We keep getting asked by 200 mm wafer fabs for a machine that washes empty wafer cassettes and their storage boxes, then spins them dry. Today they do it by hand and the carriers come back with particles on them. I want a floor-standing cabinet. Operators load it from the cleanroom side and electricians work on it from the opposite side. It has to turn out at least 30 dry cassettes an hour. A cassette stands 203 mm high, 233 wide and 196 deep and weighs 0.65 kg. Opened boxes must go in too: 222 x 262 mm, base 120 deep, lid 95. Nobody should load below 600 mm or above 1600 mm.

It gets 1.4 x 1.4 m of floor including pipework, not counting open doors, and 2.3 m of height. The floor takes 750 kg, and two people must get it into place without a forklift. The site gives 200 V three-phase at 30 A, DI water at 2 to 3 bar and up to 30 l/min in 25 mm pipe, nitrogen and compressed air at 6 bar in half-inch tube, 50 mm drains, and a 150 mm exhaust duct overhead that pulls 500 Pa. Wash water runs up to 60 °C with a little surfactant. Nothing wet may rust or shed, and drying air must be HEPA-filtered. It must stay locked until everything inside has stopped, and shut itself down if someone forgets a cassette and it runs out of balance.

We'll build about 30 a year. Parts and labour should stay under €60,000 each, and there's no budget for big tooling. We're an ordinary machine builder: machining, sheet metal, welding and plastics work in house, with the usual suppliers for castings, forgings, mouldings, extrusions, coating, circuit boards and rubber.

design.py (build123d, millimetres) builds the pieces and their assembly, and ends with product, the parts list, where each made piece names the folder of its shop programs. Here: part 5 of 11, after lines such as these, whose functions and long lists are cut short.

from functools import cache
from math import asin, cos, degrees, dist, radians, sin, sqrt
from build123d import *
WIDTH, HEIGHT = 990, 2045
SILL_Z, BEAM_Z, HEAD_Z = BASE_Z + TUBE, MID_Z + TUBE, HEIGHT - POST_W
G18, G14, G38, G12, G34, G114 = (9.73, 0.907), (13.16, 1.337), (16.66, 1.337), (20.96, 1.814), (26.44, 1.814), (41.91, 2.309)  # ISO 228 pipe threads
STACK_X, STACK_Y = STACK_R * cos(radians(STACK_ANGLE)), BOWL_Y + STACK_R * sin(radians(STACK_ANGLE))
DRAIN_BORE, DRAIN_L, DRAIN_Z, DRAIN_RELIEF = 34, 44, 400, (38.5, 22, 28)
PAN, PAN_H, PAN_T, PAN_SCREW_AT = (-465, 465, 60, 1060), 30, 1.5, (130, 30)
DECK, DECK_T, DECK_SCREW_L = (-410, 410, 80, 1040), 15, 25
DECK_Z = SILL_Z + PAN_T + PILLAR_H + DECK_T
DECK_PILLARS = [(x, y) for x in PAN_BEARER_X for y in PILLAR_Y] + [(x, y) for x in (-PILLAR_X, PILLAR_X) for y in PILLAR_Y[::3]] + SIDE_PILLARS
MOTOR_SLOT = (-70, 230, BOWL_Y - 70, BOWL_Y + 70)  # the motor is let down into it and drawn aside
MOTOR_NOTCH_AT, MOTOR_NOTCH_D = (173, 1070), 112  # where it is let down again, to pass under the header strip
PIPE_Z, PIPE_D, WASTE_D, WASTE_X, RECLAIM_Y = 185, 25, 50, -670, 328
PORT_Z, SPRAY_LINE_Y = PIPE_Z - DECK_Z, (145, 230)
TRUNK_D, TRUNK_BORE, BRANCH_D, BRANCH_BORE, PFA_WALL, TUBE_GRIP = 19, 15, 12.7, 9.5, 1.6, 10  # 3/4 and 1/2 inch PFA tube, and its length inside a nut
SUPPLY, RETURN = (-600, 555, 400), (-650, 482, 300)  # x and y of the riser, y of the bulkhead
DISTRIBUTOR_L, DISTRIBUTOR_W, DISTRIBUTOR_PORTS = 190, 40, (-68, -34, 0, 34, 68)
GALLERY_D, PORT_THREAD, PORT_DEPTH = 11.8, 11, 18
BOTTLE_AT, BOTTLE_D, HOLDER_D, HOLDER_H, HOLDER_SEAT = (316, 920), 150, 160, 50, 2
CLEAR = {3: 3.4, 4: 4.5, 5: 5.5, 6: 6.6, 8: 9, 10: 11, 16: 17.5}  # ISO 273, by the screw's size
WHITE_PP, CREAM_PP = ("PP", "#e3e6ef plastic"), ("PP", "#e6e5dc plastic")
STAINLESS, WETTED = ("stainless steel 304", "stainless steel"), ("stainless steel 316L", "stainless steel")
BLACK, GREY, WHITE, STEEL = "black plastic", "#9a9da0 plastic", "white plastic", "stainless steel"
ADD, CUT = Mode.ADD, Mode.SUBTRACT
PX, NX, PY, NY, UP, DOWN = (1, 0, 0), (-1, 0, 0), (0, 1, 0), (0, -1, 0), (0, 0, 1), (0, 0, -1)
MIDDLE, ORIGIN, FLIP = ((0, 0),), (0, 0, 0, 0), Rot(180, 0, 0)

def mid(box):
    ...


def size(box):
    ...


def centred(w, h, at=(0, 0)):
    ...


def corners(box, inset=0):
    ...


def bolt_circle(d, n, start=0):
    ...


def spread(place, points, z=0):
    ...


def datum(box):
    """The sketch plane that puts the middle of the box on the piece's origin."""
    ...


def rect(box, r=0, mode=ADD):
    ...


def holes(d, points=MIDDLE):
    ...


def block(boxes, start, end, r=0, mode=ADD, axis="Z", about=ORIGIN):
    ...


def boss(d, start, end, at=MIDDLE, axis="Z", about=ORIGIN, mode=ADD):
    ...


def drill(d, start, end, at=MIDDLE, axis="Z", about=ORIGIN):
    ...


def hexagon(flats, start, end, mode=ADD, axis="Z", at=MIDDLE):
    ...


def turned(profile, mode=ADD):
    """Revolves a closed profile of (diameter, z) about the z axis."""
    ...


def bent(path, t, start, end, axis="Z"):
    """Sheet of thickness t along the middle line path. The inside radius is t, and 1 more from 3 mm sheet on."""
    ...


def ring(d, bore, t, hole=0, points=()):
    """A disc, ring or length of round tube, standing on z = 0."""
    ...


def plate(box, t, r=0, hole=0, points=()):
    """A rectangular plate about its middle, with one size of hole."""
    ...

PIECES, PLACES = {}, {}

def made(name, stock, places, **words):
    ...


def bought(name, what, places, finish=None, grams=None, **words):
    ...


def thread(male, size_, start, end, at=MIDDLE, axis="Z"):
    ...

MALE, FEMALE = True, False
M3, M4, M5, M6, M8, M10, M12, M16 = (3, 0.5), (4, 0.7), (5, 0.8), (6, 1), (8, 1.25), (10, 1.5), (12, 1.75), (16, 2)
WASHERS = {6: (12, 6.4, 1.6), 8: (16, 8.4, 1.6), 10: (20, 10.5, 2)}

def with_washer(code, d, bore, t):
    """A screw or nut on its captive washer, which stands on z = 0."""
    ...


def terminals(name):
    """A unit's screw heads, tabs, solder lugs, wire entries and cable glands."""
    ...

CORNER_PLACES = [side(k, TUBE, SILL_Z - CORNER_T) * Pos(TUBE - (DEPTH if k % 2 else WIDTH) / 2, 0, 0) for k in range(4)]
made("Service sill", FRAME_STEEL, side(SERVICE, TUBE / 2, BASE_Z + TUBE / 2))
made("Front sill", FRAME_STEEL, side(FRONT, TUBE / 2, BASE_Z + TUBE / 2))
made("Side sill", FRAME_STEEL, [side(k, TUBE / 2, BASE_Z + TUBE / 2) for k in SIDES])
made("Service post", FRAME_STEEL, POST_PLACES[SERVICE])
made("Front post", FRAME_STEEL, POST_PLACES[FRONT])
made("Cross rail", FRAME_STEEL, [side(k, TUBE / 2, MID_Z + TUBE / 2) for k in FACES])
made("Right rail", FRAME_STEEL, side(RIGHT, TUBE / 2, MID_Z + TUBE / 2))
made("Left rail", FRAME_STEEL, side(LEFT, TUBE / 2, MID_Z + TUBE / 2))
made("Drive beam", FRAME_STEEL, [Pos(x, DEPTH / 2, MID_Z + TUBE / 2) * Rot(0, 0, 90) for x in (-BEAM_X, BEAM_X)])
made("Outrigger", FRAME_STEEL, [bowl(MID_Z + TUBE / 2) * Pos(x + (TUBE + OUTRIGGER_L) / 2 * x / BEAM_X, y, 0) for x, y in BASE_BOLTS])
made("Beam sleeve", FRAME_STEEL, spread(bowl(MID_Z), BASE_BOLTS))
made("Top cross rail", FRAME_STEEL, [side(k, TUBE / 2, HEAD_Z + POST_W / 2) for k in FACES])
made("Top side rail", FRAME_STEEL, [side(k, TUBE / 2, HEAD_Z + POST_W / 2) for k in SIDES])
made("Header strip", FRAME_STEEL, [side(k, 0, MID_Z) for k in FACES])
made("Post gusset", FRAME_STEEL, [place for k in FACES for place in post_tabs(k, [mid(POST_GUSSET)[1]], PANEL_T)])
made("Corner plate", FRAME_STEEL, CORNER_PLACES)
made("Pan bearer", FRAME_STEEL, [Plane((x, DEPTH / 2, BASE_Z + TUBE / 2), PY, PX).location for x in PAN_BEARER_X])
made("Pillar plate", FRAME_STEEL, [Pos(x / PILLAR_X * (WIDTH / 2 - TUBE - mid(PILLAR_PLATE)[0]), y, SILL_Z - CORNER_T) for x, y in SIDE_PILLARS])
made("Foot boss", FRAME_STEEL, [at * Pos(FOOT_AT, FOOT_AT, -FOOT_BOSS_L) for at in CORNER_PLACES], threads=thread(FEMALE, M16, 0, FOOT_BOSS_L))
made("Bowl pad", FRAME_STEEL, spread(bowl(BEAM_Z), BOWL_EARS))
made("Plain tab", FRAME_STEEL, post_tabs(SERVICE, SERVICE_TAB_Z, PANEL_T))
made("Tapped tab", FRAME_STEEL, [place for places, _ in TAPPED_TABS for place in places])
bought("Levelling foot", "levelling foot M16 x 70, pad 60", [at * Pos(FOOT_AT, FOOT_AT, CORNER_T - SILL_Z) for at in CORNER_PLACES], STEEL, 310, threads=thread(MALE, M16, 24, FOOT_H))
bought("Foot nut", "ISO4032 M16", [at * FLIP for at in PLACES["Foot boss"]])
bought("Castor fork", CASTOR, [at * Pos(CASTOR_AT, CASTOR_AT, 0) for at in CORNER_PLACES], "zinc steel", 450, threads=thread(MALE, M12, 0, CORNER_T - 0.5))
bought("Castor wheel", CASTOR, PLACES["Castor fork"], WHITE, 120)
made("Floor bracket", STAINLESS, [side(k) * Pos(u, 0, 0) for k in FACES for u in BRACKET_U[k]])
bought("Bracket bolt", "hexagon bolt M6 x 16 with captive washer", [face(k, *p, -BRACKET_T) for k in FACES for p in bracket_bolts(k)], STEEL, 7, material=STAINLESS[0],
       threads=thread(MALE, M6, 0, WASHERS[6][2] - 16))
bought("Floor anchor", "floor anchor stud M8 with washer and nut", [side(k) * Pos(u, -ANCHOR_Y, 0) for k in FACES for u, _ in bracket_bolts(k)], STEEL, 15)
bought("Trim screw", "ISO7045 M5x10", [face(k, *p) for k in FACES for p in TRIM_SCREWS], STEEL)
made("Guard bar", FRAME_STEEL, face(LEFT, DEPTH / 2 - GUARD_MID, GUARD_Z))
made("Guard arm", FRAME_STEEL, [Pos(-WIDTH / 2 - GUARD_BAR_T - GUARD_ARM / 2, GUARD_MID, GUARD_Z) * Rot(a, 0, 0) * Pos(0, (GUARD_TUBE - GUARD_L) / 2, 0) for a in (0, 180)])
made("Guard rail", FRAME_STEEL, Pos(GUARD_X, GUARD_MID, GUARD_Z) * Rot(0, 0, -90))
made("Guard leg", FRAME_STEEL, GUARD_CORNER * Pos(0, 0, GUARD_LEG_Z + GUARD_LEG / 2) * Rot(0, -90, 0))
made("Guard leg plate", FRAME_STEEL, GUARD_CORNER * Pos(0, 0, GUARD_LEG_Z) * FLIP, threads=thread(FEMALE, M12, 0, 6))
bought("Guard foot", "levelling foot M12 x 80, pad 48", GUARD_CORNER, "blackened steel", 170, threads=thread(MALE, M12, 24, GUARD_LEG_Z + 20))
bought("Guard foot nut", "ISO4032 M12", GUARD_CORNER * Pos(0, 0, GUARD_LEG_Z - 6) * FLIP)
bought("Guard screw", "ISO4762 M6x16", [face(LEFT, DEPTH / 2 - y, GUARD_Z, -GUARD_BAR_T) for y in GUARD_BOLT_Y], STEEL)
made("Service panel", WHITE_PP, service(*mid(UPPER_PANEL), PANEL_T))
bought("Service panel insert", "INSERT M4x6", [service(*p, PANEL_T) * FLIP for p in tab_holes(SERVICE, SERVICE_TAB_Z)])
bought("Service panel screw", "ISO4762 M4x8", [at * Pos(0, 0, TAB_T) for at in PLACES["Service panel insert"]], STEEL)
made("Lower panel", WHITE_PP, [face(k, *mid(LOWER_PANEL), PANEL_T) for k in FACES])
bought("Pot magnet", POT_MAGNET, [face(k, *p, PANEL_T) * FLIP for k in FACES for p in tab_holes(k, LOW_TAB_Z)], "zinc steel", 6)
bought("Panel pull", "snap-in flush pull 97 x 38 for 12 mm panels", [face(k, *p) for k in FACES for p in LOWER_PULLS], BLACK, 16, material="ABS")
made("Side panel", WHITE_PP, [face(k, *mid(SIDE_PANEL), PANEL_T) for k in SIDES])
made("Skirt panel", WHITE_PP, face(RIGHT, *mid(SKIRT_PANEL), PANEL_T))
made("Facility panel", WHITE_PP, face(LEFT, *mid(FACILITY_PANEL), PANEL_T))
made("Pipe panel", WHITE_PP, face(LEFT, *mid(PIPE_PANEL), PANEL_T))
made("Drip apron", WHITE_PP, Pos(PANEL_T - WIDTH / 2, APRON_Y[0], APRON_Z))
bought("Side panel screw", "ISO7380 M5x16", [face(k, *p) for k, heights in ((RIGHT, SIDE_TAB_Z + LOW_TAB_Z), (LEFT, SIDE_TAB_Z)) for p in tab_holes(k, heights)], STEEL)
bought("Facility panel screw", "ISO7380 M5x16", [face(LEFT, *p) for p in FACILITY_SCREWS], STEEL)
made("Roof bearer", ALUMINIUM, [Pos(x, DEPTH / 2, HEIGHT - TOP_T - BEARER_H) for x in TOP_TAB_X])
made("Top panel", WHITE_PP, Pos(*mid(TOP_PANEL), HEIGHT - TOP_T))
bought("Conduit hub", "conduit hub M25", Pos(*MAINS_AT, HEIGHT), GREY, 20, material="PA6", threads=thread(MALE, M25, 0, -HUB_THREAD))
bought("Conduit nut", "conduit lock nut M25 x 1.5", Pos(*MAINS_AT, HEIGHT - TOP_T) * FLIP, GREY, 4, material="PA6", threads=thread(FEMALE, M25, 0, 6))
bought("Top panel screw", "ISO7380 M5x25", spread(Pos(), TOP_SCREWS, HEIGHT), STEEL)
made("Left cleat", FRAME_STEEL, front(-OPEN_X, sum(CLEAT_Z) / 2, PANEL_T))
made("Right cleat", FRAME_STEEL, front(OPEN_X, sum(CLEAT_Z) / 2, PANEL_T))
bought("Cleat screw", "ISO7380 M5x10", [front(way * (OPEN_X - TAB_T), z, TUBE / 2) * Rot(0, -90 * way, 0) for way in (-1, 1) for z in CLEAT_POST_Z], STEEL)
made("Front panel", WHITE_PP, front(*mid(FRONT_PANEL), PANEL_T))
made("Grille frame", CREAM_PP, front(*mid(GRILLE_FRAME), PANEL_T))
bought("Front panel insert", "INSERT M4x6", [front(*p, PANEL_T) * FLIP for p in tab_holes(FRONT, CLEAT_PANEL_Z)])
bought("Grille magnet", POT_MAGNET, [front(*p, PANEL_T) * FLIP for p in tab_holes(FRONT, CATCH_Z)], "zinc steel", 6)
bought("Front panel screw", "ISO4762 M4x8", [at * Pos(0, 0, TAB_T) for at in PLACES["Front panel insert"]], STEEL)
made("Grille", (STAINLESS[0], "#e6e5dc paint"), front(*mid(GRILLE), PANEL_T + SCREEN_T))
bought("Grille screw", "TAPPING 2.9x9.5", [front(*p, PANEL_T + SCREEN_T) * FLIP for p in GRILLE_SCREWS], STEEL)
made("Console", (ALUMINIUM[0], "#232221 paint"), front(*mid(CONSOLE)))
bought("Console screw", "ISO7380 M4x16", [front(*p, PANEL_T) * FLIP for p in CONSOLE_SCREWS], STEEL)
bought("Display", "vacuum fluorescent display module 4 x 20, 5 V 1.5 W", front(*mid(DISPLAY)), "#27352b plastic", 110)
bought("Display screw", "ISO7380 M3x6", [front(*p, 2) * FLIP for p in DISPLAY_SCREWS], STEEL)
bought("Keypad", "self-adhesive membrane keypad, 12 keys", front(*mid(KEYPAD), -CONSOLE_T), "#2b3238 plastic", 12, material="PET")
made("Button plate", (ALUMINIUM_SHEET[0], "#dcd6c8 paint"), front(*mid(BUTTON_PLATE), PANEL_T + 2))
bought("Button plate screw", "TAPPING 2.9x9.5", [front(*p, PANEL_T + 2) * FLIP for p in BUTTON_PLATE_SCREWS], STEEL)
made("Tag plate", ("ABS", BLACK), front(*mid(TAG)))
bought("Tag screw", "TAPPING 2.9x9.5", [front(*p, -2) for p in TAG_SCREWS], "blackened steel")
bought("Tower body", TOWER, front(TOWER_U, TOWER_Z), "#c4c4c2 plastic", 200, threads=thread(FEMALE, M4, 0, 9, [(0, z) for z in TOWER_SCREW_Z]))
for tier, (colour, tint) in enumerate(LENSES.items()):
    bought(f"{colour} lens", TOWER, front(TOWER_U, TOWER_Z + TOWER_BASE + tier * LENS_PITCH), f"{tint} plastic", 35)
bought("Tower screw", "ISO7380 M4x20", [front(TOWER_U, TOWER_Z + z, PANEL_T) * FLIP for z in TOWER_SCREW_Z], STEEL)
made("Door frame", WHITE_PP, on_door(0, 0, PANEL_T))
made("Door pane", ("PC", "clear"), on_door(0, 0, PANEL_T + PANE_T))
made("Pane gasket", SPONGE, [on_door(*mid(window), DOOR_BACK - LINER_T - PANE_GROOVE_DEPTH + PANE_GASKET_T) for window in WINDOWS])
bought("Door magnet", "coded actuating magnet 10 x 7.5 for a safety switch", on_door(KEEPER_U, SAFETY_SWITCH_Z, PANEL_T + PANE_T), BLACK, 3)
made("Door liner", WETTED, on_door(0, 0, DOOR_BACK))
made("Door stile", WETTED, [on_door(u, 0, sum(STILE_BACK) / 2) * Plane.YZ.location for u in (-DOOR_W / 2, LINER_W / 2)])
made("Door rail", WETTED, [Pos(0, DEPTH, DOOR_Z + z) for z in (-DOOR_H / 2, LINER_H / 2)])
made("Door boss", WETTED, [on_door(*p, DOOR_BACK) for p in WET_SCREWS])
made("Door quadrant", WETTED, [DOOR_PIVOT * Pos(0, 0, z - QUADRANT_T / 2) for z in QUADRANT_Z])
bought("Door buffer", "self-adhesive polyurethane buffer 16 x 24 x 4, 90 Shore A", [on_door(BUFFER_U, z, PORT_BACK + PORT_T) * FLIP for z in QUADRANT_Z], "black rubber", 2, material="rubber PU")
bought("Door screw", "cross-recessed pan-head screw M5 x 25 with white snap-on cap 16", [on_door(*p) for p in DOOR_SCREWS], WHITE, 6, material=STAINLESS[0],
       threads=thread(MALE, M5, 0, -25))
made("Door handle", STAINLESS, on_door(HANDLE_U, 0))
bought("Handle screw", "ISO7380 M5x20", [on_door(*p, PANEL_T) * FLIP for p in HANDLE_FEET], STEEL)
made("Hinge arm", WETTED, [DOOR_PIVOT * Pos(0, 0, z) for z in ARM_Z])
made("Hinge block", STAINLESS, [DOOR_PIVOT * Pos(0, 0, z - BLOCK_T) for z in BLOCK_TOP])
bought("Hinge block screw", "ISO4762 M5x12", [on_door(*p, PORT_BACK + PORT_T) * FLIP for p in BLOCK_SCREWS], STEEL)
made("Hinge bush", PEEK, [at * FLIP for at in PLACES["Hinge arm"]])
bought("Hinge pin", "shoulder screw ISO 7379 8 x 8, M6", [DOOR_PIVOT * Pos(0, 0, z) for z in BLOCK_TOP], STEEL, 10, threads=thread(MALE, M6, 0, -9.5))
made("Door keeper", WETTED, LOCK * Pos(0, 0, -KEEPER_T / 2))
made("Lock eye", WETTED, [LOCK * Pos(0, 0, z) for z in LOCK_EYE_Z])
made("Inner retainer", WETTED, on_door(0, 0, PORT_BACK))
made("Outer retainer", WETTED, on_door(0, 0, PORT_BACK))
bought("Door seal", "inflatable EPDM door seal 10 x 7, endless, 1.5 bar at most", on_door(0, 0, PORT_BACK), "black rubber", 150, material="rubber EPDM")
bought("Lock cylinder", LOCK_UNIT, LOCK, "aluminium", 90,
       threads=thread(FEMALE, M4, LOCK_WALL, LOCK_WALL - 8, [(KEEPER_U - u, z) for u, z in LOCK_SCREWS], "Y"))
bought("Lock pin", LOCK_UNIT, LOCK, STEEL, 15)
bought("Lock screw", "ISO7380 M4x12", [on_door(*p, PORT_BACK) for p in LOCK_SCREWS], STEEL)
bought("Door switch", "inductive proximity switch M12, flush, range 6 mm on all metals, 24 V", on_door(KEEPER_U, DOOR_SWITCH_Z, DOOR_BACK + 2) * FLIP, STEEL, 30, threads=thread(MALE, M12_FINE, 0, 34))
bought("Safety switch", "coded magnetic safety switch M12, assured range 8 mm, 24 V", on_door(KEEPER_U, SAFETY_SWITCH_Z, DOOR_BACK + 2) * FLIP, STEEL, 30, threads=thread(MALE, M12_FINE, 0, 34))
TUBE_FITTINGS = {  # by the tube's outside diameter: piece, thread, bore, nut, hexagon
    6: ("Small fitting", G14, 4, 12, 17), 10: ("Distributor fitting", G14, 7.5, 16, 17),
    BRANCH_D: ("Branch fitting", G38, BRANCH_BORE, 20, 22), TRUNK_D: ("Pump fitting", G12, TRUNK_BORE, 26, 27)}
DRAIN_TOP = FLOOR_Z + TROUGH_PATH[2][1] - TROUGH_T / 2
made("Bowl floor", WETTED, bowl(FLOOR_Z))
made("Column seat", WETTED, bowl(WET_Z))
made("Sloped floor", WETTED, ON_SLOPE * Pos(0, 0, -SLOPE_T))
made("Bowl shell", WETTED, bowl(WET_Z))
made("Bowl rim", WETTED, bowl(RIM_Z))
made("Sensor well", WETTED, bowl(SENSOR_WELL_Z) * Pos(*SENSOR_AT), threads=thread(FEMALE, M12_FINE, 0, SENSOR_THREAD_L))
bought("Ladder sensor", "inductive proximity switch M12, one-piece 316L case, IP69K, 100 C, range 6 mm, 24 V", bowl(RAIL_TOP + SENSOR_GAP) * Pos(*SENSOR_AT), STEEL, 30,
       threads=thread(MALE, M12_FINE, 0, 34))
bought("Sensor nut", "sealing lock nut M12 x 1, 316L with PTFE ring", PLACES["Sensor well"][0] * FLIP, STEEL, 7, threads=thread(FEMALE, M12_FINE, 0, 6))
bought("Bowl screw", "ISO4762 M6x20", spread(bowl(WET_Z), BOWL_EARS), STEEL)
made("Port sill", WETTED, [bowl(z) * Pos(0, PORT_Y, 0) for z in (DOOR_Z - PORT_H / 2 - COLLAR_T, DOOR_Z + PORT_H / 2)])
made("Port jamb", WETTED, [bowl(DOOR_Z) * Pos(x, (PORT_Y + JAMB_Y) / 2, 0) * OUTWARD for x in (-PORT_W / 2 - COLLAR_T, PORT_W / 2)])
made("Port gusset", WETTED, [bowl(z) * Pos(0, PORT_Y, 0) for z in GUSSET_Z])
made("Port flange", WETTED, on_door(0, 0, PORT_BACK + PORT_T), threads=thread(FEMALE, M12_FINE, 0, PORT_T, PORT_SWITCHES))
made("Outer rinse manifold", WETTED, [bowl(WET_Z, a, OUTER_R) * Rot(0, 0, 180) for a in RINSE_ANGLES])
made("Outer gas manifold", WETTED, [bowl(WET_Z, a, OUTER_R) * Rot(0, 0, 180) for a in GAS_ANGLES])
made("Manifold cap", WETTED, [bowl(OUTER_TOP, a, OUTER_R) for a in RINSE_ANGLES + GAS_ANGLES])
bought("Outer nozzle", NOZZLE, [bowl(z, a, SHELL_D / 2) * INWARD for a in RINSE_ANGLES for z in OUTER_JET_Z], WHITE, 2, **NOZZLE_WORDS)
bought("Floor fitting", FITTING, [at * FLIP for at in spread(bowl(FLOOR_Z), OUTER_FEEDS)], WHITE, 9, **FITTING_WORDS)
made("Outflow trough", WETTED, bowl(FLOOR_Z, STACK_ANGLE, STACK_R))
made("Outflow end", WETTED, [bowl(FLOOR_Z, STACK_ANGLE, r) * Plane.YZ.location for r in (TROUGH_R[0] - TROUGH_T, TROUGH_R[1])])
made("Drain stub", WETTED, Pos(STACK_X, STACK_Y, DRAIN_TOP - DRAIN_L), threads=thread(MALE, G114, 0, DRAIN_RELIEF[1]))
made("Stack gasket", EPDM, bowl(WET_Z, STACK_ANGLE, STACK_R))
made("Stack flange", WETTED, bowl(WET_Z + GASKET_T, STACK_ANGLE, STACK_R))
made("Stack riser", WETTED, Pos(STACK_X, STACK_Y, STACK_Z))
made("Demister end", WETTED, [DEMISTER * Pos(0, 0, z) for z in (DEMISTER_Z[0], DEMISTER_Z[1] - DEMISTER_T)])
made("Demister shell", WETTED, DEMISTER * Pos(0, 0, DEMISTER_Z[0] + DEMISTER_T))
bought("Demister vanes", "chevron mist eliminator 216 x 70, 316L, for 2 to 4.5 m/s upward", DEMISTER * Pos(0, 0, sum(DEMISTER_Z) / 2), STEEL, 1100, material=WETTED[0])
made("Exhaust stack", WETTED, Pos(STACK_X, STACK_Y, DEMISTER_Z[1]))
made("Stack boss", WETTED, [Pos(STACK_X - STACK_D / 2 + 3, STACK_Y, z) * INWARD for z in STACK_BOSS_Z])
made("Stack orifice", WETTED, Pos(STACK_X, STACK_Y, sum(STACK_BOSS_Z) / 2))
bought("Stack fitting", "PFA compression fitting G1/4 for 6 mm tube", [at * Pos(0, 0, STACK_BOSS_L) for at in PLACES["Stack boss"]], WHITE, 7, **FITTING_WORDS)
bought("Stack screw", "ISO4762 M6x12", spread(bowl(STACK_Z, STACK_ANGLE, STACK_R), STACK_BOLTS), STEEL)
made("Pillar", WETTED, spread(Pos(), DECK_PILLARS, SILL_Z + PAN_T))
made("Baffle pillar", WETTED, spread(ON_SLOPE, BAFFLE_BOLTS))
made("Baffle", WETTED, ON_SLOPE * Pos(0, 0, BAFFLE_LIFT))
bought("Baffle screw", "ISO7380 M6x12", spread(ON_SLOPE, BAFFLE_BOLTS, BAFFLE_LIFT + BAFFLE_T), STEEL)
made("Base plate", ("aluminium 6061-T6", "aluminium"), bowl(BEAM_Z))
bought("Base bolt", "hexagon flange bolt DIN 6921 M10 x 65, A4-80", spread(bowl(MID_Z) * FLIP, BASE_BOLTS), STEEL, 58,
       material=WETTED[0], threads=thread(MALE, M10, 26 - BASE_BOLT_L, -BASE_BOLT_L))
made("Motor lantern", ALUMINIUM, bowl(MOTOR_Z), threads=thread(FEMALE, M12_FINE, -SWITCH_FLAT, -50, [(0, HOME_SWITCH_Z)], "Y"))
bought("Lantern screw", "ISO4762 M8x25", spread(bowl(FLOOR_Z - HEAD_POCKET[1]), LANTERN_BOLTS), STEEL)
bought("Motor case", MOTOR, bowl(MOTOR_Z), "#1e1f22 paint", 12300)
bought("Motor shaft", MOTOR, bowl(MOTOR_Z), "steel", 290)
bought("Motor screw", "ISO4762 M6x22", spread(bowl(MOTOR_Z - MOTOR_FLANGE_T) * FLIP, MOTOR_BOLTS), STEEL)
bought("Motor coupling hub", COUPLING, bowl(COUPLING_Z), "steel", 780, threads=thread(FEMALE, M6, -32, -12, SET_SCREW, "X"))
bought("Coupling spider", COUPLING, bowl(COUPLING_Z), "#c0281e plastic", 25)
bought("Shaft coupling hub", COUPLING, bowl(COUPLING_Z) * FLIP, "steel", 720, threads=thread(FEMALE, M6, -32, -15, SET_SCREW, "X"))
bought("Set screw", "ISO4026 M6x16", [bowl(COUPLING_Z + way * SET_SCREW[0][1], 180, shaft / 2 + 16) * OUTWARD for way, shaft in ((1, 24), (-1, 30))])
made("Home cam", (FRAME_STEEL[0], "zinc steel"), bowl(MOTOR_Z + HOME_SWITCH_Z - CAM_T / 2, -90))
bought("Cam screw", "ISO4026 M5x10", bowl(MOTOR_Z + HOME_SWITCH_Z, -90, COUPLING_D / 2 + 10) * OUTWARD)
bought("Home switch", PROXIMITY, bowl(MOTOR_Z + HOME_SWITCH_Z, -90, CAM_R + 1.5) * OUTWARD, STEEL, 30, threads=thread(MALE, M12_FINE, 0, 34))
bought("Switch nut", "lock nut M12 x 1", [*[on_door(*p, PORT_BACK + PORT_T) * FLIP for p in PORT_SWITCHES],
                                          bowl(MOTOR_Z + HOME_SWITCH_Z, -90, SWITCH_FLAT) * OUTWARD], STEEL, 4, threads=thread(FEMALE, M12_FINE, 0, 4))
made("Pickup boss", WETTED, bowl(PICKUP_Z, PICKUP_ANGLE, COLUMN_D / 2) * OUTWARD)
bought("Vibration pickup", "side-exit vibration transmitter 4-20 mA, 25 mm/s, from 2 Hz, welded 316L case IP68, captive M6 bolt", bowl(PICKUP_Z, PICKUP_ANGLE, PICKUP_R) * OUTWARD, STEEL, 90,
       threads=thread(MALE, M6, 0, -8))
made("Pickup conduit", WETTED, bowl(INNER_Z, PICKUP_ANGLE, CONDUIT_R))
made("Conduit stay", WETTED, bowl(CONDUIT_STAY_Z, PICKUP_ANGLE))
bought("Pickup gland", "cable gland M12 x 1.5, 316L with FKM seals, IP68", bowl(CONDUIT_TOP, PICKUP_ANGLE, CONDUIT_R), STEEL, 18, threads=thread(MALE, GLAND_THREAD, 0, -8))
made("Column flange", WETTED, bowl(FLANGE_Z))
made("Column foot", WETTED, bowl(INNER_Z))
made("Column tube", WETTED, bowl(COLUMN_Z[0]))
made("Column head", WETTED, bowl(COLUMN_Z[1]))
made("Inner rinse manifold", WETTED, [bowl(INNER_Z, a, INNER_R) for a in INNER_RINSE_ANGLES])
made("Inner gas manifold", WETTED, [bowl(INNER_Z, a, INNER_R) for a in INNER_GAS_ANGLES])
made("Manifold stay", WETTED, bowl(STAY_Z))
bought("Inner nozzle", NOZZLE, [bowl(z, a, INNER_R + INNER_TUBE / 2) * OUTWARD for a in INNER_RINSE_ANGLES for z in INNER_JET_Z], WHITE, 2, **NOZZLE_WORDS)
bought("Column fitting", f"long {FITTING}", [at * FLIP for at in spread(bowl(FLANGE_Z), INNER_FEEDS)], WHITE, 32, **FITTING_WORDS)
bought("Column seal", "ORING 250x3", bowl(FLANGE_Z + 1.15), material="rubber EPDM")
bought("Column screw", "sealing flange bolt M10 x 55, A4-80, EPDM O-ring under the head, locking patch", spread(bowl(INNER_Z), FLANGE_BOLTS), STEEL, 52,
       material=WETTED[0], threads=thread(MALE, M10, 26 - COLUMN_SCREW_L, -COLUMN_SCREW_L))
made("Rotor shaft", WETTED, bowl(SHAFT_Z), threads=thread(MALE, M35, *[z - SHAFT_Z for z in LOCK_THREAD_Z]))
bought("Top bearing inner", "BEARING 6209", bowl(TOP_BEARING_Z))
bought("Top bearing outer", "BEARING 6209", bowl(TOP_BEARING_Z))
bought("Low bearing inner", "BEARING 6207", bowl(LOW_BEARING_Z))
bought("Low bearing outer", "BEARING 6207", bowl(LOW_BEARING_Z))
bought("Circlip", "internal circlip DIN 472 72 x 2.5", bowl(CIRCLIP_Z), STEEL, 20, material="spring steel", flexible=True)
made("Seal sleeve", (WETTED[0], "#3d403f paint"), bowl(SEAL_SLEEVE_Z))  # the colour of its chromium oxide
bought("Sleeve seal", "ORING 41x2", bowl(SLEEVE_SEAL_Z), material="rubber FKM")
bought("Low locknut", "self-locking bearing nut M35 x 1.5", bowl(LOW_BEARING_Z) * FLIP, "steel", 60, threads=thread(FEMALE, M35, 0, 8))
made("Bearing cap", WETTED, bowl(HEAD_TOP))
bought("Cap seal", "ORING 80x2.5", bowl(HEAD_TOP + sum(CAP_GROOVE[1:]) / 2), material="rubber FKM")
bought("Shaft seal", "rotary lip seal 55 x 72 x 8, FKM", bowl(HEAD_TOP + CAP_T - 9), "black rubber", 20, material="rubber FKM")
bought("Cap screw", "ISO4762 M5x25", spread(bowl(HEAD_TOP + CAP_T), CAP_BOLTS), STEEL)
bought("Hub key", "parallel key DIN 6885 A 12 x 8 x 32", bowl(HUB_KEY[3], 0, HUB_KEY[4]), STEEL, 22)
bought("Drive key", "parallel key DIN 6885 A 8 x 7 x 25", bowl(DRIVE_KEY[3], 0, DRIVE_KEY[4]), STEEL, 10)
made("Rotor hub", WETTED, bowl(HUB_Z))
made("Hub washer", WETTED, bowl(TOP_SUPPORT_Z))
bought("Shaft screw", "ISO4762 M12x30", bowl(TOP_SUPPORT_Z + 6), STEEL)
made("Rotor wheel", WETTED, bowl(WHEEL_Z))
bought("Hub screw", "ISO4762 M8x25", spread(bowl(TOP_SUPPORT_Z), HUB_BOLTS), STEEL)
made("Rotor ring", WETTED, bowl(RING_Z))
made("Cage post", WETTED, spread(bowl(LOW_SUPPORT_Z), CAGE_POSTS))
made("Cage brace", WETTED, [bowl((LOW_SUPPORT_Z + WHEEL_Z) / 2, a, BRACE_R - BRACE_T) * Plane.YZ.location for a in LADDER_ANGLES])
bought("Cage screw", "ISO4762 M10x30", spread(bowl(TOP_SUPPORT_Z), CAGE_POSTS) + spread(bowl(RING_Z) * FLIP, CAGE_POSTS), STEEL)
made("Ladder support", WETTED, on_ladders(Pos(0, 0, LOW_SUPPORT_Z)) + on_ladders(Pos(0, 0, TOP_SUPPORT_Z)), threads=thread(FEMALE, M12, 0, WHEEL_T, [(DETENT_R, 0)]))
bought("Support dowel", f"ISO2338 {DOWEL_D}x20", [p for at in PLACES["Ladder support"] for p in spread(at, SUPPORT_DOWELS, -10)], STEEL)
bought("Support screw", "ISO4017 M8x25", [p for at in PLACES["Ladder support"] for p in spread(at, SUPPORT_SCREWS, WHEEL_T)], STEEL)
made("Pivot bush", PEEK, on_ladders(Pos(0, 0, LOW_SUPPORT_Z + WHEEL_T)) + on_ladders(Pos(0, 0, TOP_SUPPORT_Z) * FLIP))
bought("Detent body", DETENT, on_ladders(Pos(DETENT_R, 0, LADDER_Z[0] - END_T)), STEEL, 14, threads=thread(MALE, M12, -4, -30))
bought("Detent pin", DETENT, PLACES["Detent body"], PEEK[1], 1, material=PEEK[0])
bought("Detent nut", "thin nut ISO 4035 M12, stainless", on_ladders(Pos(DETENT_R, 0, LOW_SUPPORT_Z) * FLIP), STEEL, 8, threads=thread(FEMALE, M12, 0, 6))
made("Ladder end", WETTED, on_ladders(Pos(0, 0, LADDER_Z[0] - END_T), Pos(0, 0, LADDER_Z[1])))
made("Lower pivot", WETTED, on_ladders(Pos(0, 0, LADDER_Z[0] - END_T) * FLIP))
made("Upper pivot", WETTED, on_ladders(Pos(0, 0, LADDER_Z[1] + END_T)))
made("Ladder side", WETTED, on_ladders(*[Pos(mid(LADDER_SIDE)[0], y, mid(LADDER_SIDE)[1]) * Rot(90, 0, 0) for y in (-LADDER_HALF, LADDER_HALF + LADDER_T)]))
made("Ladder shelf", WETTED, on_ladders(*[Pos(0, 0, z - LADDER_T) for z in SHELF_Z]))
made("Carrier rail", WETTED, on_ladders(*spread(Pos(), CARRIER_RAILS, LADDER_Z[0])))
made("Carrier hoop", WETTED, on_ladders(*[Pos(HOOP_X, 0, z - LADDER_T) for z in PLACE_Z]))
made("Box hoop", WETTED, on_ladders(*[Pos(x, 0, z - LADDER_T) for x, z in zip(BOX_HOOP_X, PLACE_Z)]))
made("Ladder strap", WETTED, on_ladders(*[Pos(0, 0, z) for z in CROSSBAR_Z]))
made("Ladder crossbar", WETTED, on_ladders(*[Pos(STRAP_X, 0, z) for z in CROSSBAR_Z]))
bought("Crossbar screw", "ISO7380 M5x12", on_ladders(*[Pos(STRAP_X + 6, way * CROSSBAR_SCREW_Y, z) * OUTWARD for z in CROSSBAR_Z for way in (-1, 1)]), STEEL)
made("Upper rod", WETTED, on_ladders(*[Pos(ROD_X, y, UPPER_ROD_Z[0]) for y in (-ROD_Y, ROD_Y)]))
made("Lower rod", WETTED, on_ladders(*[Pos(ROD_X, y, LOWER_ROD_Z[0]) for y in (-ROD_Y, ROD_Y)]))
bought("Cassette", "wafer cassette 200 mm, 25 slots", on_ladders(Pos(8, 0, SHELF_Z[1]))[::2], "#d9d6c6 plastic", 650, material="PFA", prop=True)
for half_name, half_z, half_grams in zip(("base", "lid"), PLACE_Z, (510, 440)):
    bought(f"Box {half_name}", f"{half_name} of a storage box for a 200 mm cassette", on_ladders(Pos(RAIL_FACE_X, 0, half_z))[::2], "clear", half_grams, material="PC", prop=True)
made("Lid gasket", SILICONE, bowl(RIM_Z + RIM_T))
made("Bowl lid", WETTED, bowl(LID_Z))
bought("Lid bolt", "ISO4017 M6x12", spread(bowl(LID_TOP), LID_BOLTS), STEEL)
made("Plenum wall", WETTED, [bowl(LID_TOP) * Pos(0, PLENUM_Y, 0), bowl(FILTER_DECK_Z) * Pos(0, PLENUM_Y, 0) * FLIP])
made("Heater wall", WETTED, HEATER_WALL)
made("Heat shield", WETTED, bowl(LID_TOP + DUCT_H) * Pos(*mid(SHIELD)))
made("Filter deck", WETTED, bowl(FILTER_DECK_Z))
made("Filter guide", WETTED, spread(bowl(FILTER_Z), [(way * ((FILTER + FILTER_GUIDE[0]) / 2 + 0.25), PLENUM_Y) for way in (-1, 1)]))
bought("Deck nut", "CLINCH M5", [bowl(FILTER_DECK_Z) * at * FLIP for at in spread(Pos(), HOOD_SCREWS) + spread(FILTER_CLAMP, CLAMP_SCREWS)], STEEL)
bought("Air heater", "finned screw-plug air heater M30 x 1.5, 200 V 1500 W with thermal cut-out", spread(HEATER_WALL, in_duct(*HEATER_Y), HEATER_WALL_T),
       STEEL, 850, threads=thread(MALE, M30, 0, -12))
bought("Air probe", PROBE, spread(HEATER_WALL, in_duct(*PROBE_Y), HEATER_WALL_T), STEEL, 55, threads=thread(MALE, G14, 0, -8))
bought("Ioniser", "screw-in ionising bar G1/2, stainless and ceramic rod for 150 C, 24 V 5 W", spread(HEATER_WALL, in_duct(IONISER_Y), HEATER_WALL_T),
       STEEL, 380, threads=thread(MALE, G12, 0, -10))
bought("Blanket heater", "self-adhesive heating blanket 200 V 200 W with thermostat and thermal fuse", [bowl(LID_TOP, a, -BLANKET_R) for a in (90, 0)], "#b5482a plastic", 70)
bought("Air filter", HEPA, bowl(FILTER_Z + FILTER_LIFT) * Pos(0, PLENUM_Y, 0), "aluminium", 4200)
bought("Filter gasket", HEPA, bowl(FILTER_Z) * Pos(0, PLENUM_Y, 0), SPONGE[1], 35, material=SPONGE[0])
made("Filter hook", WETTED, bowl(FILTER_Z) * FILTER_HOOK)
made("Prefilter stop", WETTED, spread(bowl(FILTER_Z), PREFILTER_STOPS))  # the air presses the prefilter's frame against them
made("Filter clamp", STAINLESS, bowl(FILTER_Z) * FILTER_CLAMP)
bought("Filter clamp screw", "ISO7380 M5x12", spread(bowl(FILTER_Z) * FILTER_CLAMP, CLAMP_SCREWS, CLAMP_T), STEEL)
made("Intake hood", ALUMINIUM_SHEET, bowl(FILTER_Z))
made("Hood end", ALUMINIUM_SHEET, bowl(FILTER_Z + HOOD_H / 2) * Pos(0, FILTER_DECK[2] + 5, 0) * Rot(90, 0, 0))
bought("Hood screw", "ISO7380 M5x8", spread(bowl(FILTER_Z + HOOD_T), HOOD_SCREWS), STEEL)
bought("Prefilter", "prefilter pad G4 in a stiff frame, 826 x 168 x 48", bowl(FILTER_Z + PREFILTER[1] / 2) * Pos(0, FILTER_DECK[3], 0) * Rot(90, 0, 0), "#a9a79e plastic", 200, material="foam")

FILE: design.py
# ---------------------------------------------------------------- fluid bay

DECK_UNITS = {  # x, y and turn of each copy; the holes in its foot
    "Boost pump": ([(-215, 570, 0)], corners((-55, 55, 110, 230))),
    "Water valve": ([(-355, SUPPLY[2], 0)], [(0, -30), (0, 30)]),
    "Return valve": ([(-355, RETURN[2], 180)], [(0, -30), (0, 30)]),
    "Gas valve": ([(-110, 880, 0), (-110, 985, 0)], [(0, -30), (0, 30)]),
    "Flow meter": ([(-10, y, 0) for y in SPRAY_LINE_Y], [(0, -30), (0, 30)]),
    "Spray valve": ([(133, y, 0) for y in SPRAY_LINE_Y], [(0, -30), (0, 30)]),
    "Mixing valve": ([(286, y, 0) for y in SPRAY_LINE_Y], [(0, -30), (0, 30)]),
    "Pilot tee": ([(x, sum(SPRAY_LINE_Y) / 2, 0) for x in (62, 205)], [(18, 0)]),
    "Seal regulator": ([(0, 930, 0)], [(-26, 0), (26, 0)]),
    "Metering pump": ([(310, 520, 0), (310, 700, 0)], [(-46, 0), (46, 0)]),
    "Gas filter": ([(-350, 660, 90)], [(0, -30), (0, 30)]),
    "Gas heater": ([(-350, 870, 90)], [(-50, -30), (50, 30)]),
    **{name: (places, [(-51, -14), (51, 14)]) for name, places in (
        ("Water header", [(-150, 325, 0)]), ("Water distributor", [(150, 340, 0), (0, 440, 0)]), ("Distributor", [(0, 790, 0), (100, 915, 90), (-240, 945, 90)]))}}
BLOCKS, FOOTED_UNITS = list(DECK_UNITS)[-3:], list(DECK_UNITS)[:-3]
BLOCK_TUBES = [(6, 10, BRANCH_D, TRUNK_D, BRANCH_D), *[(10, 10, 10, 10, BRANCH_D)] * 2, *[(10, 10, 10, 10, 10)] * 2, (6, 6, 10, 10, 10)]  # at the ports of each block
BLOCK_PORTS = {tube: [(n, k) for n, tubes in enumerate(BLOCK_TUBES) for k, d in enumerate(tubes) if d == tube] for tube in TUBE_FITTINGS}
TEE_PITCH, TEE_H, REGULATOR_PITCH = 12, 30, 24
LINE_PORTS = {"Water valve": 50, "Return valve": 45, "Spray valve": 45, "Gas valve": 45, "Flow meter": 52, "Mixing valve": 62, "Gas filter": 60, "Gas heater": 88}  # from the middle to each mouth
FOOT_T = 4
PUMP_INLET, PUMP_OUTLET, VALVE_STUB_L = (0, -35, 75), (0, 30, 165), 56
DOSE_INLET, DOSE_OUTLET = (-14, -55, 105), (14, -55, 105)


def on_deck(name):
    return [Pos(x, y, DECK_Z) * Rot(0, 0, a) for x, y, a in DECK_UNITS[name][0]]


def deck_screws(*units, z=FOOT_T):
    return [p for name in units for at in on_deck(name) for p in spread(at, DECK_UNITS[name][1], z)]


def foot_plate(name):
    xs, ys = zip(*DECK_UNITS[name][1])
    block((min(*xs, -12) - 8, max(*xs, 12) + 8, min(*ys, sum(ys) / len(ys) - 12) - 8, max(*ys, 12) + 8), 0, FOOT_T, 4)
    drill(CLEAR[5], 0, FOOT_T, DECK_UNITS[name][1])


def line_ports(name, d=22, bore=8, tube=None):
    """Tube nuts at both ends of a passage along x."""
    half = LINE_PORTS[name]
    boss(d, -half, half, [(0, PORT_Z)], "X")
    drill(bore, -half, half, [(0, PORT_Z)], "X")
    if tube:
        for start in (-half, half - TUBE_GRIP):
            drill(tube, start, start + TUBE_GRIP, [(0, PORT_Z)], "X")


PAN_PATH = [(PAN[0], PAN_H), (PAN[0], PAN_T / 2), (PAN[1], PAN_T / 2), (PAN[1], PAN_H)]
PAN_SCREWS = [tuple((at * Pos(*PAN_SCREW_AT)).position)[:2] for at in CORNER_PLACES[::2]]


def make_drip_pan():
    with BuildPart() as part:
        bent(PAN_PATH, PAN_T, -size(PAN)[1] / 2, size(PAN)[1] / 2, "Y")
        drill(CLEAR[6], 0, PAN_T, PAN_SCREWS, about=PAN)
    return part.part


def make_pan_end():
    return plate(centred(size(PAN)[0] + PAN_T, PAN_H), PAN_T, 3)


def make_deck_screw():
    """Its wide captive washer spreads the load on the plastic deck."""
    return with_washer(f"ISO7380 M6x{DECK_SCREW_L}", 18, M6[0], WASHERS[6][2])


def make_equipment_deck():
    with BuildPart() as part:
        with BuildSketch(datum(DECK)):
            rect(DECK, 10)
            holes(MOTOR_NOTCH_D, [MOTOR_NOTCH_AT])
            holes(CLEAR[6], DECK_PILLARS)
            holes(5, [tuple(p.position)[:2] for p in deck_screws(*DECK_UNITS)])
            rect(MOTOR_SLOT, 60, CUT)
            holes(30, PAN_SCREWS)
        extrude(amount=DECK_T)
        drill(HOLDER_D + 0.4, DECK_T - HOLDER_SEAT, DECK_T, [BOTTLE_AT], about=DECK)
    return part.part


def distributor(tubes):
    """One inlet and four outlets on a gallery, which is drilled from both ends and plugged."""
    half, axis = DISTRIBUTOR_L / 2, [(0, DISTRIBUTOR_W / 2)]
    with BuildPart() as part:
        block(centred(DISTRIBUTOR_L, DISTRIBUTOR_W), 0, DISTRIBUTOR_W)
        drill(GALLERY_D, -half, half, axis, "X")
        for start in (-half, half - PORT_THREAD):
            drill(G14[0], start, start + PORT_THREAD, axis, "X")
        for x, tube in zip(DISTRIBUTOR_PORTS, tubes):
            d, pitch = TUBE_FITTINGS[tube][1]
            bit = GALLERY_D if d == G14[0] else round(2 * (d - pitch)) / 2
            drill(bit, DISTRIBUTOR_W - PORT_DEPTH, DISTRIBUTOR_W, [(x, 0)])
            with Locations(Pos(x, 0, DISTRIBUTOR_W - PORT_DEPTH) * FLIP):
                Cone(bit / 2, 0, 0.3 * bit, align=(Align.CENTER, Align.CENTER, Align.MIN), mode=CUT)
            drill(d, DISTRIBUTOR_W - PORT_THREAD, DISTRIBUTOR_W, [(x, 0)])
        drill(CLEAR[5], 0, DISTRIBUTOR_W, DECK_UNITS["Distributor"][1])
    return part.part


def make_water_header():
    return distributor(BLOCK_TUBES[0])


def make_water_distributor():
    return distributor(BLOCK_TUBES[1])


def make_distributor():
    return distributor(BLOCK_TUBES[3])


def make_distributor_plug():
    with BuildPart() as part:
        boss(G14[0], -8, 0)
        hexagon(17, 0, 6)
    return part.part


def make_boost_pump():
    (_, front, axis_z), (_, outlet_y, top) = PUMP_INLET, PUMP_OUTLET
    axis, riser = [(0, axis_z)], [(0, outlet_y)]
    with BuildPart() as part:
        foot_plate("Boost pump")
        block((-35, 35, 102, 238), FOOT_T, 30)
        boss(96, 60, 270, axis, "Y")
        boss(130, 0, 60, axis, "Y")
        boss(30, front, 0, axis, "Y")
        boss(30, 100, top, riser)
        block((-30, 30, 140, 210), 110, 150, 5)
        drill(TRUNK_BORE, front, 40, axis, "Y")
        drill(TRUNK_BORE - 1, axis_z, top, riser)
        drill(TRUNK_D, front, front + TUBE_GRIP, axis, "Y")
        drill(TRUNK_D, top - TUBE_GRIP, top, riser)
        terminals("Boost pump")
    return part.part


def air_valve(name, nut, bore, tube=None):
    with BuildPart() as part:
        foot_plate(name)
        block(centred(44, 44), FOOT_T, 48, 3)
        turned([(0, 48), (44, 48), (44, 80), (38, 85), (9, 85), (9, 95), (0, 95)])
        line_ports(name, nut, bore, tube)
    return part.part


def make_water_valve():
    return air_valve("Water valve", 34, TRUNK_BORE, TRUNK_D)


def make_spray_valve():
    """Its tube stubs go straight into the nuts of the flow meter and the mixing valve."""
    half = LINE_PORTS["Spray valve"] + VALVE_STUB_L
    with BuildPart() as part:
        add(air_valve("Spray valve", 22, BRANCH_BORE))
        boss(BRANCH_D, -half, half, [(0, PORT_Z)], "X")
        drill(BRANCH_BORE, -half, half, [(0, PORT_Z)], "X")
    return part.part


def make_return_valve():
    """Bleeds the header to the site's return, so that the water keeps moving while the spray valves are shut."""
    with BuildPart() as part:
        foot_plate("Return valve")
        block(centred(44, 36), FOOT_T, 46, 3)
        line_ports("Return valve")
    return part.part


def make_pilot_tee():
    with BuildPart() as part:
        foot_plate("Pilot tee")
        block(centred(14, 38), FOOT_T, TEE_H - 10, 3)
        boss(9, TEE_H - 10, TEE_H, [(0, k * TEE_PITCH) for k in (-1, 0, 1)])
    return part.part


def make_seal_regulator():
    with BuildPart() as part:
        foot_plate("Seal regulator")
        block(centred(32, 62), 0, TEE_H - 10, 3)
        turned([(0, TEE_H - 10), (28, TEE_H - 10), (28, 42), (22, 46), (22, 62), (0, 62)])
        boss(9, TEE_H - 10, TEE_H, [(0, way * REGULATOR_PITCH) for way in (-1, 1)])
    return part.part


def make_gas_valve():
    return air_valve("Gas valve", 22, 8)


def make_flow_meter():
    with BuildPart() as part:
        foot_plate("Flow meter")
        block(centred(60, 40), FOOT_T, 48, 3)
        block(centred(44, 36), 48, 72, 3)
        line_ports("Flow meter", 28, BRANCH_BORE, BRANCH_D)
        terminals("Flow meter")
    return part.part


def make_mixing_valve():
    with BuildPart() as part:
        foot_plate("Mixing valve")
        block(centred(84, 40), FOOT_T, 48, 3)
        boss(30, 48, 80)
        boss(9, 80, 90)
        boss(18, 48, 78, [(-30, 0), (30, 0)])
        line_ports("Mixing valve", 28, BRANCH_BORE, BRANCH_D)
        drill(4, PORT_Z, 78, [(-30, 0), (30, 0)])
    return part.part


def make_metering_pump():
    with BuildPart() as part:
        foot_plate("Metering pump")
        block((-38, 38, -35, 70), FOOT_T, 110, 8)
        boss(60, -70, -35, [(0, 60)], "Y")
        boss(14, 70, DOSE_INLET[2], [DOSE_INLET[:2], DOSE_OUTLET[:2]])
        boss(24, 110, 122, [(0, 35)])
        terminals("Metering pump")
    return part.part


def make_gas_filter():
    with BuildPart() as part:
        foot_plate("Gas filter")
        block(centred(20, 30), FOOT_T, 20)
        boss(44, -40, 40, [(0, PORT_Z)], "X")
        line_ports("Gas filter", 18)
    return part.part


def make_gas_heater():
    with BuildPart() as part:
        foot_plate("Gas heater")
        block(centred(140, 44), FOOT_T, 56, 3)
        block(centred(40, 36, (40, 0)), 56, 80, 3)
        line_ports("Gas heater", 18)
        terminals("Gas heater")
    return part.part


def make_bottle_holder():
    return ring(HOLDER_D, BOTTLE_D + 2, HOLDER_H)


def make_surfactant_bottle():
    with BuildPart() as part:
        turned([(0, 0), (BOTTLE_D - 10, 0), (BOTTLE_D, 5), (BOTTLE_D, 215), (44, 250), (44, 255), (50, 255), (50, 272), (0, 272),
                (0, 268), (40, 268), (40, 249), (BOTTLE_D - 3, 214), (BOTTLE_D - 3, 6), (BOTTLE_D - 11, 2), (0, 2)])
        drill(4, 268, 272, [(-12, 0), (12, 0)])
        terminals("Surfactant bottle")
    return part.part


def make_leak_sensor():
    with BuildPart() as part:
        block(centred(30, 40), 0, 12, 5)
        terminals("Leak sensor")
    return part.part


UNION_FACE, SOCKET_AT, SOCKET_END = 58, 61, 90  # from the diverter's axis: the unions' faces, and the floor and mouth of their sockets
UNION_THREAD, UNION_THREAD_L, UNION_COLLAR, UNION_END_D = (72, 3), 12, 6, 60
DRAIN_GAP = DRAIN_TOP - DRAIN_L - DRAIN_Z


def make_drain_diverter():
    """With its three union nuts undone it drops out between the flat faces of the pipes' ends."""
    with BuildPart() as part:
        turned([(0, -140), (84, -140), (84, -60), (40, -60), (40, -42), (80, -42), (80, 42), (56, 50), (56, DRAIN_GAP - 5), (64, DRAIN_GAP - 5), (64, DRAIN_GAP + 20), (0, DRAIN_GAP + 20)])
        boss(UNION_THREAD[0], -UNION_FACE, UNION_THREAD_L + 4 - UNION_FACE, axis="X")
        boss(UNION_THREAD[0], UNION_FACE - UNION_THREAD_L - 4, UNION_FACE, axis="Y")
        boss(54, -UNION_FACE, 0, axis="X")
        boss(52, 0, UNION_FACE, axis="Y")
        boss(9, 0, 52, [(0, -100)], "X")
        drill(G114[0], DRAIN_GAP, DRAIN_GAP + 20)
        drill(DRAIN_BORE, -20, DRAIN_GAP)
        drill(DRAIN_BORE - 2, -UNION_FACE, 0, axis="X")
        drill(DRAIN_BORE - 2, 30, UNION_FACE, axis="Y")
    return part.part


def make_union_end():
    """About its flat face, which bears on the O-ring in the diverter's port."""
    floor, mouth, collar = SOCKET_AT - UNION_FACE, SOCKET_END - UNION_FACE, UNION_THREAD[0] - 4
    with BuildPart() as part:
        turned([(DRAIN_BORE, 0), (collar, 0), (collar, UNION_COLLAR), (UNION_END_D, UNION_COLLAR), (UNION_END_D, mouth), (WASTE_D + 0.1, mouth), (WASTE_D + 0.1, floor), (DRAIN_BORE, floor)])
    return part.part


def make_union_nut():
    d, top = UNION_THREAD[0], UNION_COLLAR + 6
    with BuildPart() as part:
        turned([(d, -UNION_THREAD_L), (d + 12, -UNION_THREAD_L), (d + 12, top - 2), (d + 8, top), (UNION_END_D + 1, top), (UNION_END_D + 1, UNION_COLLAR), (d, UNION_COLLAR)])
        drill(8, -UNION_THREAD_L, top, bolt_circle(d + 17, 12))
    return part.part


def elbow_body(d):
    """Solvent-weld sockets toward +x and -z; a pipe ends 0.6 d from the corner."""
    with BuildSketch(Plane.YZ.offset(0.6 * d)) as section:
        Circle(0.58 * d)
        holes(0.84 * d)
    revolve(section.sketch.faces(), Axis((0.6 * d, 0, -0.6 * d), NY), 90)
    for start, end, axis in ((0.6 * d, 1.2 * d, "X"), (-1.2 * d, -0.6 * d, "Z")):
        boss(1.28 * d, start, end, axis=axis)
        drill(d + 0.1, start, end, axis=axis)


def elbow(d):
    with BuildPart() as part:
        elbow_body(d)
    return part.part


def make_drain_elbow():
    return elbow(WASTE_D)


def make_water_elbow():
    return elbow(PIPE_D)


def make_stop_valve():
    seat = 0.6 * PIPE_D
    with BuildPart() as part:
        turned([(0, -62), (46, -62), (46, -40), (38, -40), (38, -20), (54, -16), (54, 20), (24, 24), (24, 30), (66, 30), (66, 42), (50, 50), (0, 50)])
        boss(34, 0, 48, axis="X")
        drill(PIPE_D + 0.1, -62, -seat)
        drill(PIPE_D + 0.1, seat, 48, axis="X")
        drill(20, -seat, 11)
        drill(19, 0, seat, axis="X")
    return part.part


def bulkhead(bore):
    with BuildPart() as part:
        turned([(0, -30), (24, -30), (24, -16), (G34[0], -16), (G34[0], 0), (34, 0), (34, 30), (0, 30)])
        hexagon(36, 0, 10)
        drill(PIPE_D + 0.1, 12, 30)
        drill(bore, -30, 12)
    return part.part


def make_water_bulkhead():
    with BuildPart() as part:
        add(bulkhead(TRUNK_BORE))
        drill(TRUNK_D, -30, TUBE_GRIP - 30)
    return part.part


def make_return_bulkhead():
    return bulkhead(8)


def make_gas_bulkhead():
    with BuildPart() as part:
        turned([(0, -30), (17, -30), (17, -16), (G12[0], -16), (G12[0], 0), (18, 0), (18, 26), (0, 26)])
        hexagon(27, 0, 7)
        hexagon(22, 12, 26)
        drill(12.7, 6, 26)
        drill(8, -30, 6)
    return part.part


def make_pressure_gauge():
    with BuildPart() as part:
        turned([(0, -28), (10, -28), (10, -16), (G12[0], -16), (G12[0], 0), (54, 0), (54, 14), (48, 14), (48, 12), (0, 12)])
    return part.part


def make_gas_regulator():
    """About its shoulder behind the panel; the knob points to -z. Gas enters at -x and leaves at +x; a gauge port lies on each side."""
    with BuildPart() as part:
        turned([(0, -34), (25, -34), (27, -14), (30, -14), (30, 0), (0, 0)])
        block(centred(44, 44), 0, 50, 5)
        boss(18, -40, 40, [(0, 32)], "X")
        boss(9, -32, 32, [(0, 32)], "Y")
        drill(8, -40, 40, [(0, 32)], "X")
    return part.part


WATER_SEAT, WASTE_SEAT, BULKHEAD_X = 0.6 * PIPE_D, 0.6 * WASTE_D, -WIDTH / 2 - 12
PIPES = {  # diameter, start, end
    "Water riser": (PIPE_D, (*SUPPLY[:2], 0), (*SUPPLY[:2], PIPE_Z - WATER_SEAT)),
    "Supply pipe": (PIPE_D, (SUPPLY[0], SUPPLY[2] + WATER_SEAT, PIPE_Z), (SUPPLY[0], SUPPLY[1] - WATER_SEAT, PIPE_Z)),
    "Return pipe": (PIPE_D, (RETURN[0], RETURN[2] + WATER_SEAT, PIPE_Z), (RETURN[0], RETURN[1] - WATER_SEAT, PIPE_Z)),
    "Supply stub": (PIPE_D, (BULKHEAD_X, SUPPLY[2], PIPE_Z), (SUPPLY[0] + WATER_SEAT, SUPPLY[2], PIPE_Z)),
    "Return stub": (PIPE_D, (BULKHEAD_X, RETURN[2], PIPE_Z), (RETURN[0] + WATER_SEAT, RETURN[2], PIPE_Z)),
    "Waste pipe": (WASTE_D, (STACK_X - SOCKET_AT, STACK_Y, DRAIN_Z), (WASTE_X + WASTE_SEAT, STACK_Y, DRAIN_Z)),
    "Waste downpipe": (WASTE_D, (WASTE_X, STACK_Y, DRAIN_Z - WASTE_SEAT), (WASTE_X, STACK_Y, 0)),
    "Reclaim stub": (WASTE_D, (STACK_X, STACK_Y + SOCKET_AT, DRAIN_Z), (STACK_X, RECLAIM_Y - WASTE_SEAT, DRAIN_Z)),
    "Reclaim pipe": (WASTE_D, (STACK_X - WASTE_SEAT, RECLAIM_Y, DRAIN_Z), (-WIDTH / 2 - 30, RECLAIM_Y, DRAIN_Z))}
PIPE_WALL = {PIPE_D: 2, WASTE_D: 3}


def pipe(name):
    d, start, end = PIPES[name]
    return ring(d, d - 2 * PIPE_WALL[d], int((Vector(end) - Vector(start)).length + 0.01))


def pipe_place(name):
    _, start, end = PIPES[name]
    return Plane(start, z_dir=Vector(end) - Vector(start)).location


def make_water_riser():
    return pipe("Water riser")


def make_supply_pipe():
    return pipe("Supply pipe")


def make_return_pipe():
    return pipe("Return pipe")


def make_supply_stub():
    return pipe("Supply stub")


def make_return_stub():
    return pipe("Return stub")


def make_waste_pipe():
    return pipe("Waste pipe")


def make_waste_downpipe():
    return pipe("Waste downpipe")


def make_reclaim_stub():
    return pipe("Reclaim stub")


def make_reclaim_pipe():
    return pipe("Reclaim pipe")


made("Drip pan", STAINLESS, Pos(*mid(PAN), SILL_Z))
made("Pan end", STAINLESS, [Pos(0, y, SILL_Z + PAN_H / 2) * Rot(90, 0, 0) for y in (PAN[2], PAN[3] + PAN_T)])
bought("Pan washer", "NYLON M6", spread(Pos(), PAN_SCREWS, SILL_Z + PAN_T))
bought("Pan screw", "ISO4762 M6x12", spread(Pos(), PAN_SCREWS, SILL_Z + PAN_T + WASHERS[6][2]), STEEL)
made("Equipment deck", WHITE_PP, Pos(*mid(DECK), DECK_Z - DECK_T))
bought("Deck screw", "button-head screw M6 x 25 with captive washer 18 x 1.6", spread(Pos(), DECK_PILLARS, DECK_Z), STEEL, 9, material=STAINLESS[0],
       threads=thread(MALE, M6, 0, WASHERS[6][2] - DECK_SCREW_L))
bought("Boost pump", "magnet-coupled PVDF centrifugal water pump 200 V 370 W, 25 l/min at 2 bar, shut-off pressure 3 bar at most, 3/4 inch compression ports", on_deck("Boost pump"), "#3c4a5a paint", 9500)
bought("Water valve", "air-operated PFA diaphragm valve 3/4 inch, normally closed", on_deck("Water valve"), WHITE, 520, material="PFA")
bought("Spray valve", "air-operated PFA diaphragm valve with 1/2 inch tube stubs, normally closed", on_deck("Spray valve"), WHITE, 380, material="PFA")
bought("Return valve", "PFA check valve 10 mm with 1 l/min orifice", on_deck("Return valve"), WHITE, 160, material="PFA")
bought("Pilot tee", "push-in splitter, one to two 4 mm tubes, with foot", on_deck("Pilot tee"), BLACK, 15, material="PBT-GF30")
bought("Seal regulator", "relieving pressure regulator preset to 1 bar, with reverse-flow check, for 4 mm tube", on_deck("Seal regulator"), BLACK, 110)
bought("Gas valve", "air-operated PFA diaphragm valve 10 mm, normally closed", on_deck("Gas valve"), WHITE, 320, material="PFA")
bought("Flow meter", "PFA paddle flow meter 1/2 inch, 1-20 l/min, 24 V", on_deck("Flow meter"), GREY, 260, material="PFA")
bought("Mixing valve", "PFA mixing valve 1/2 inch with injection check and air-operated purge check", on_deck("Mixing valve"), WHITE, 420, material="PFA")
bought("Metering pump", "solenoid diaphragm metering pump with priming valve, 24 V 15 W, 0.2-10 ml/min", on_deck("Metering pump"), "#2b5c9a plastic", 1700)
bought("Gas filter", "in-line gas filter 316L, 0.003 um", on_deck("Gas filter"), STEEL, 450)
bought("Gas heater", "in-line nitrogen heater 200 V 600 W with thermostat and thermal fuse", on_deck("Gas heater"), STEEL, 1400)
bought("Equipment screw", "ISO4762 M5x16", deck_screws(*FOOTED_UNITS), STEEL)
for block_name in BLOCKS:
    made(block_name, ("PVDF", "#eeeadf plastic"), on_deck(block_name))

BLOCK_PLACES = [at for name in BLOCKS for at in PLACES[name]]
bought("Distributor screw", "ISO4762 M5x55", deck_screws(*BLOCKS, z=DISTRIBUTOR_W), STEEL)
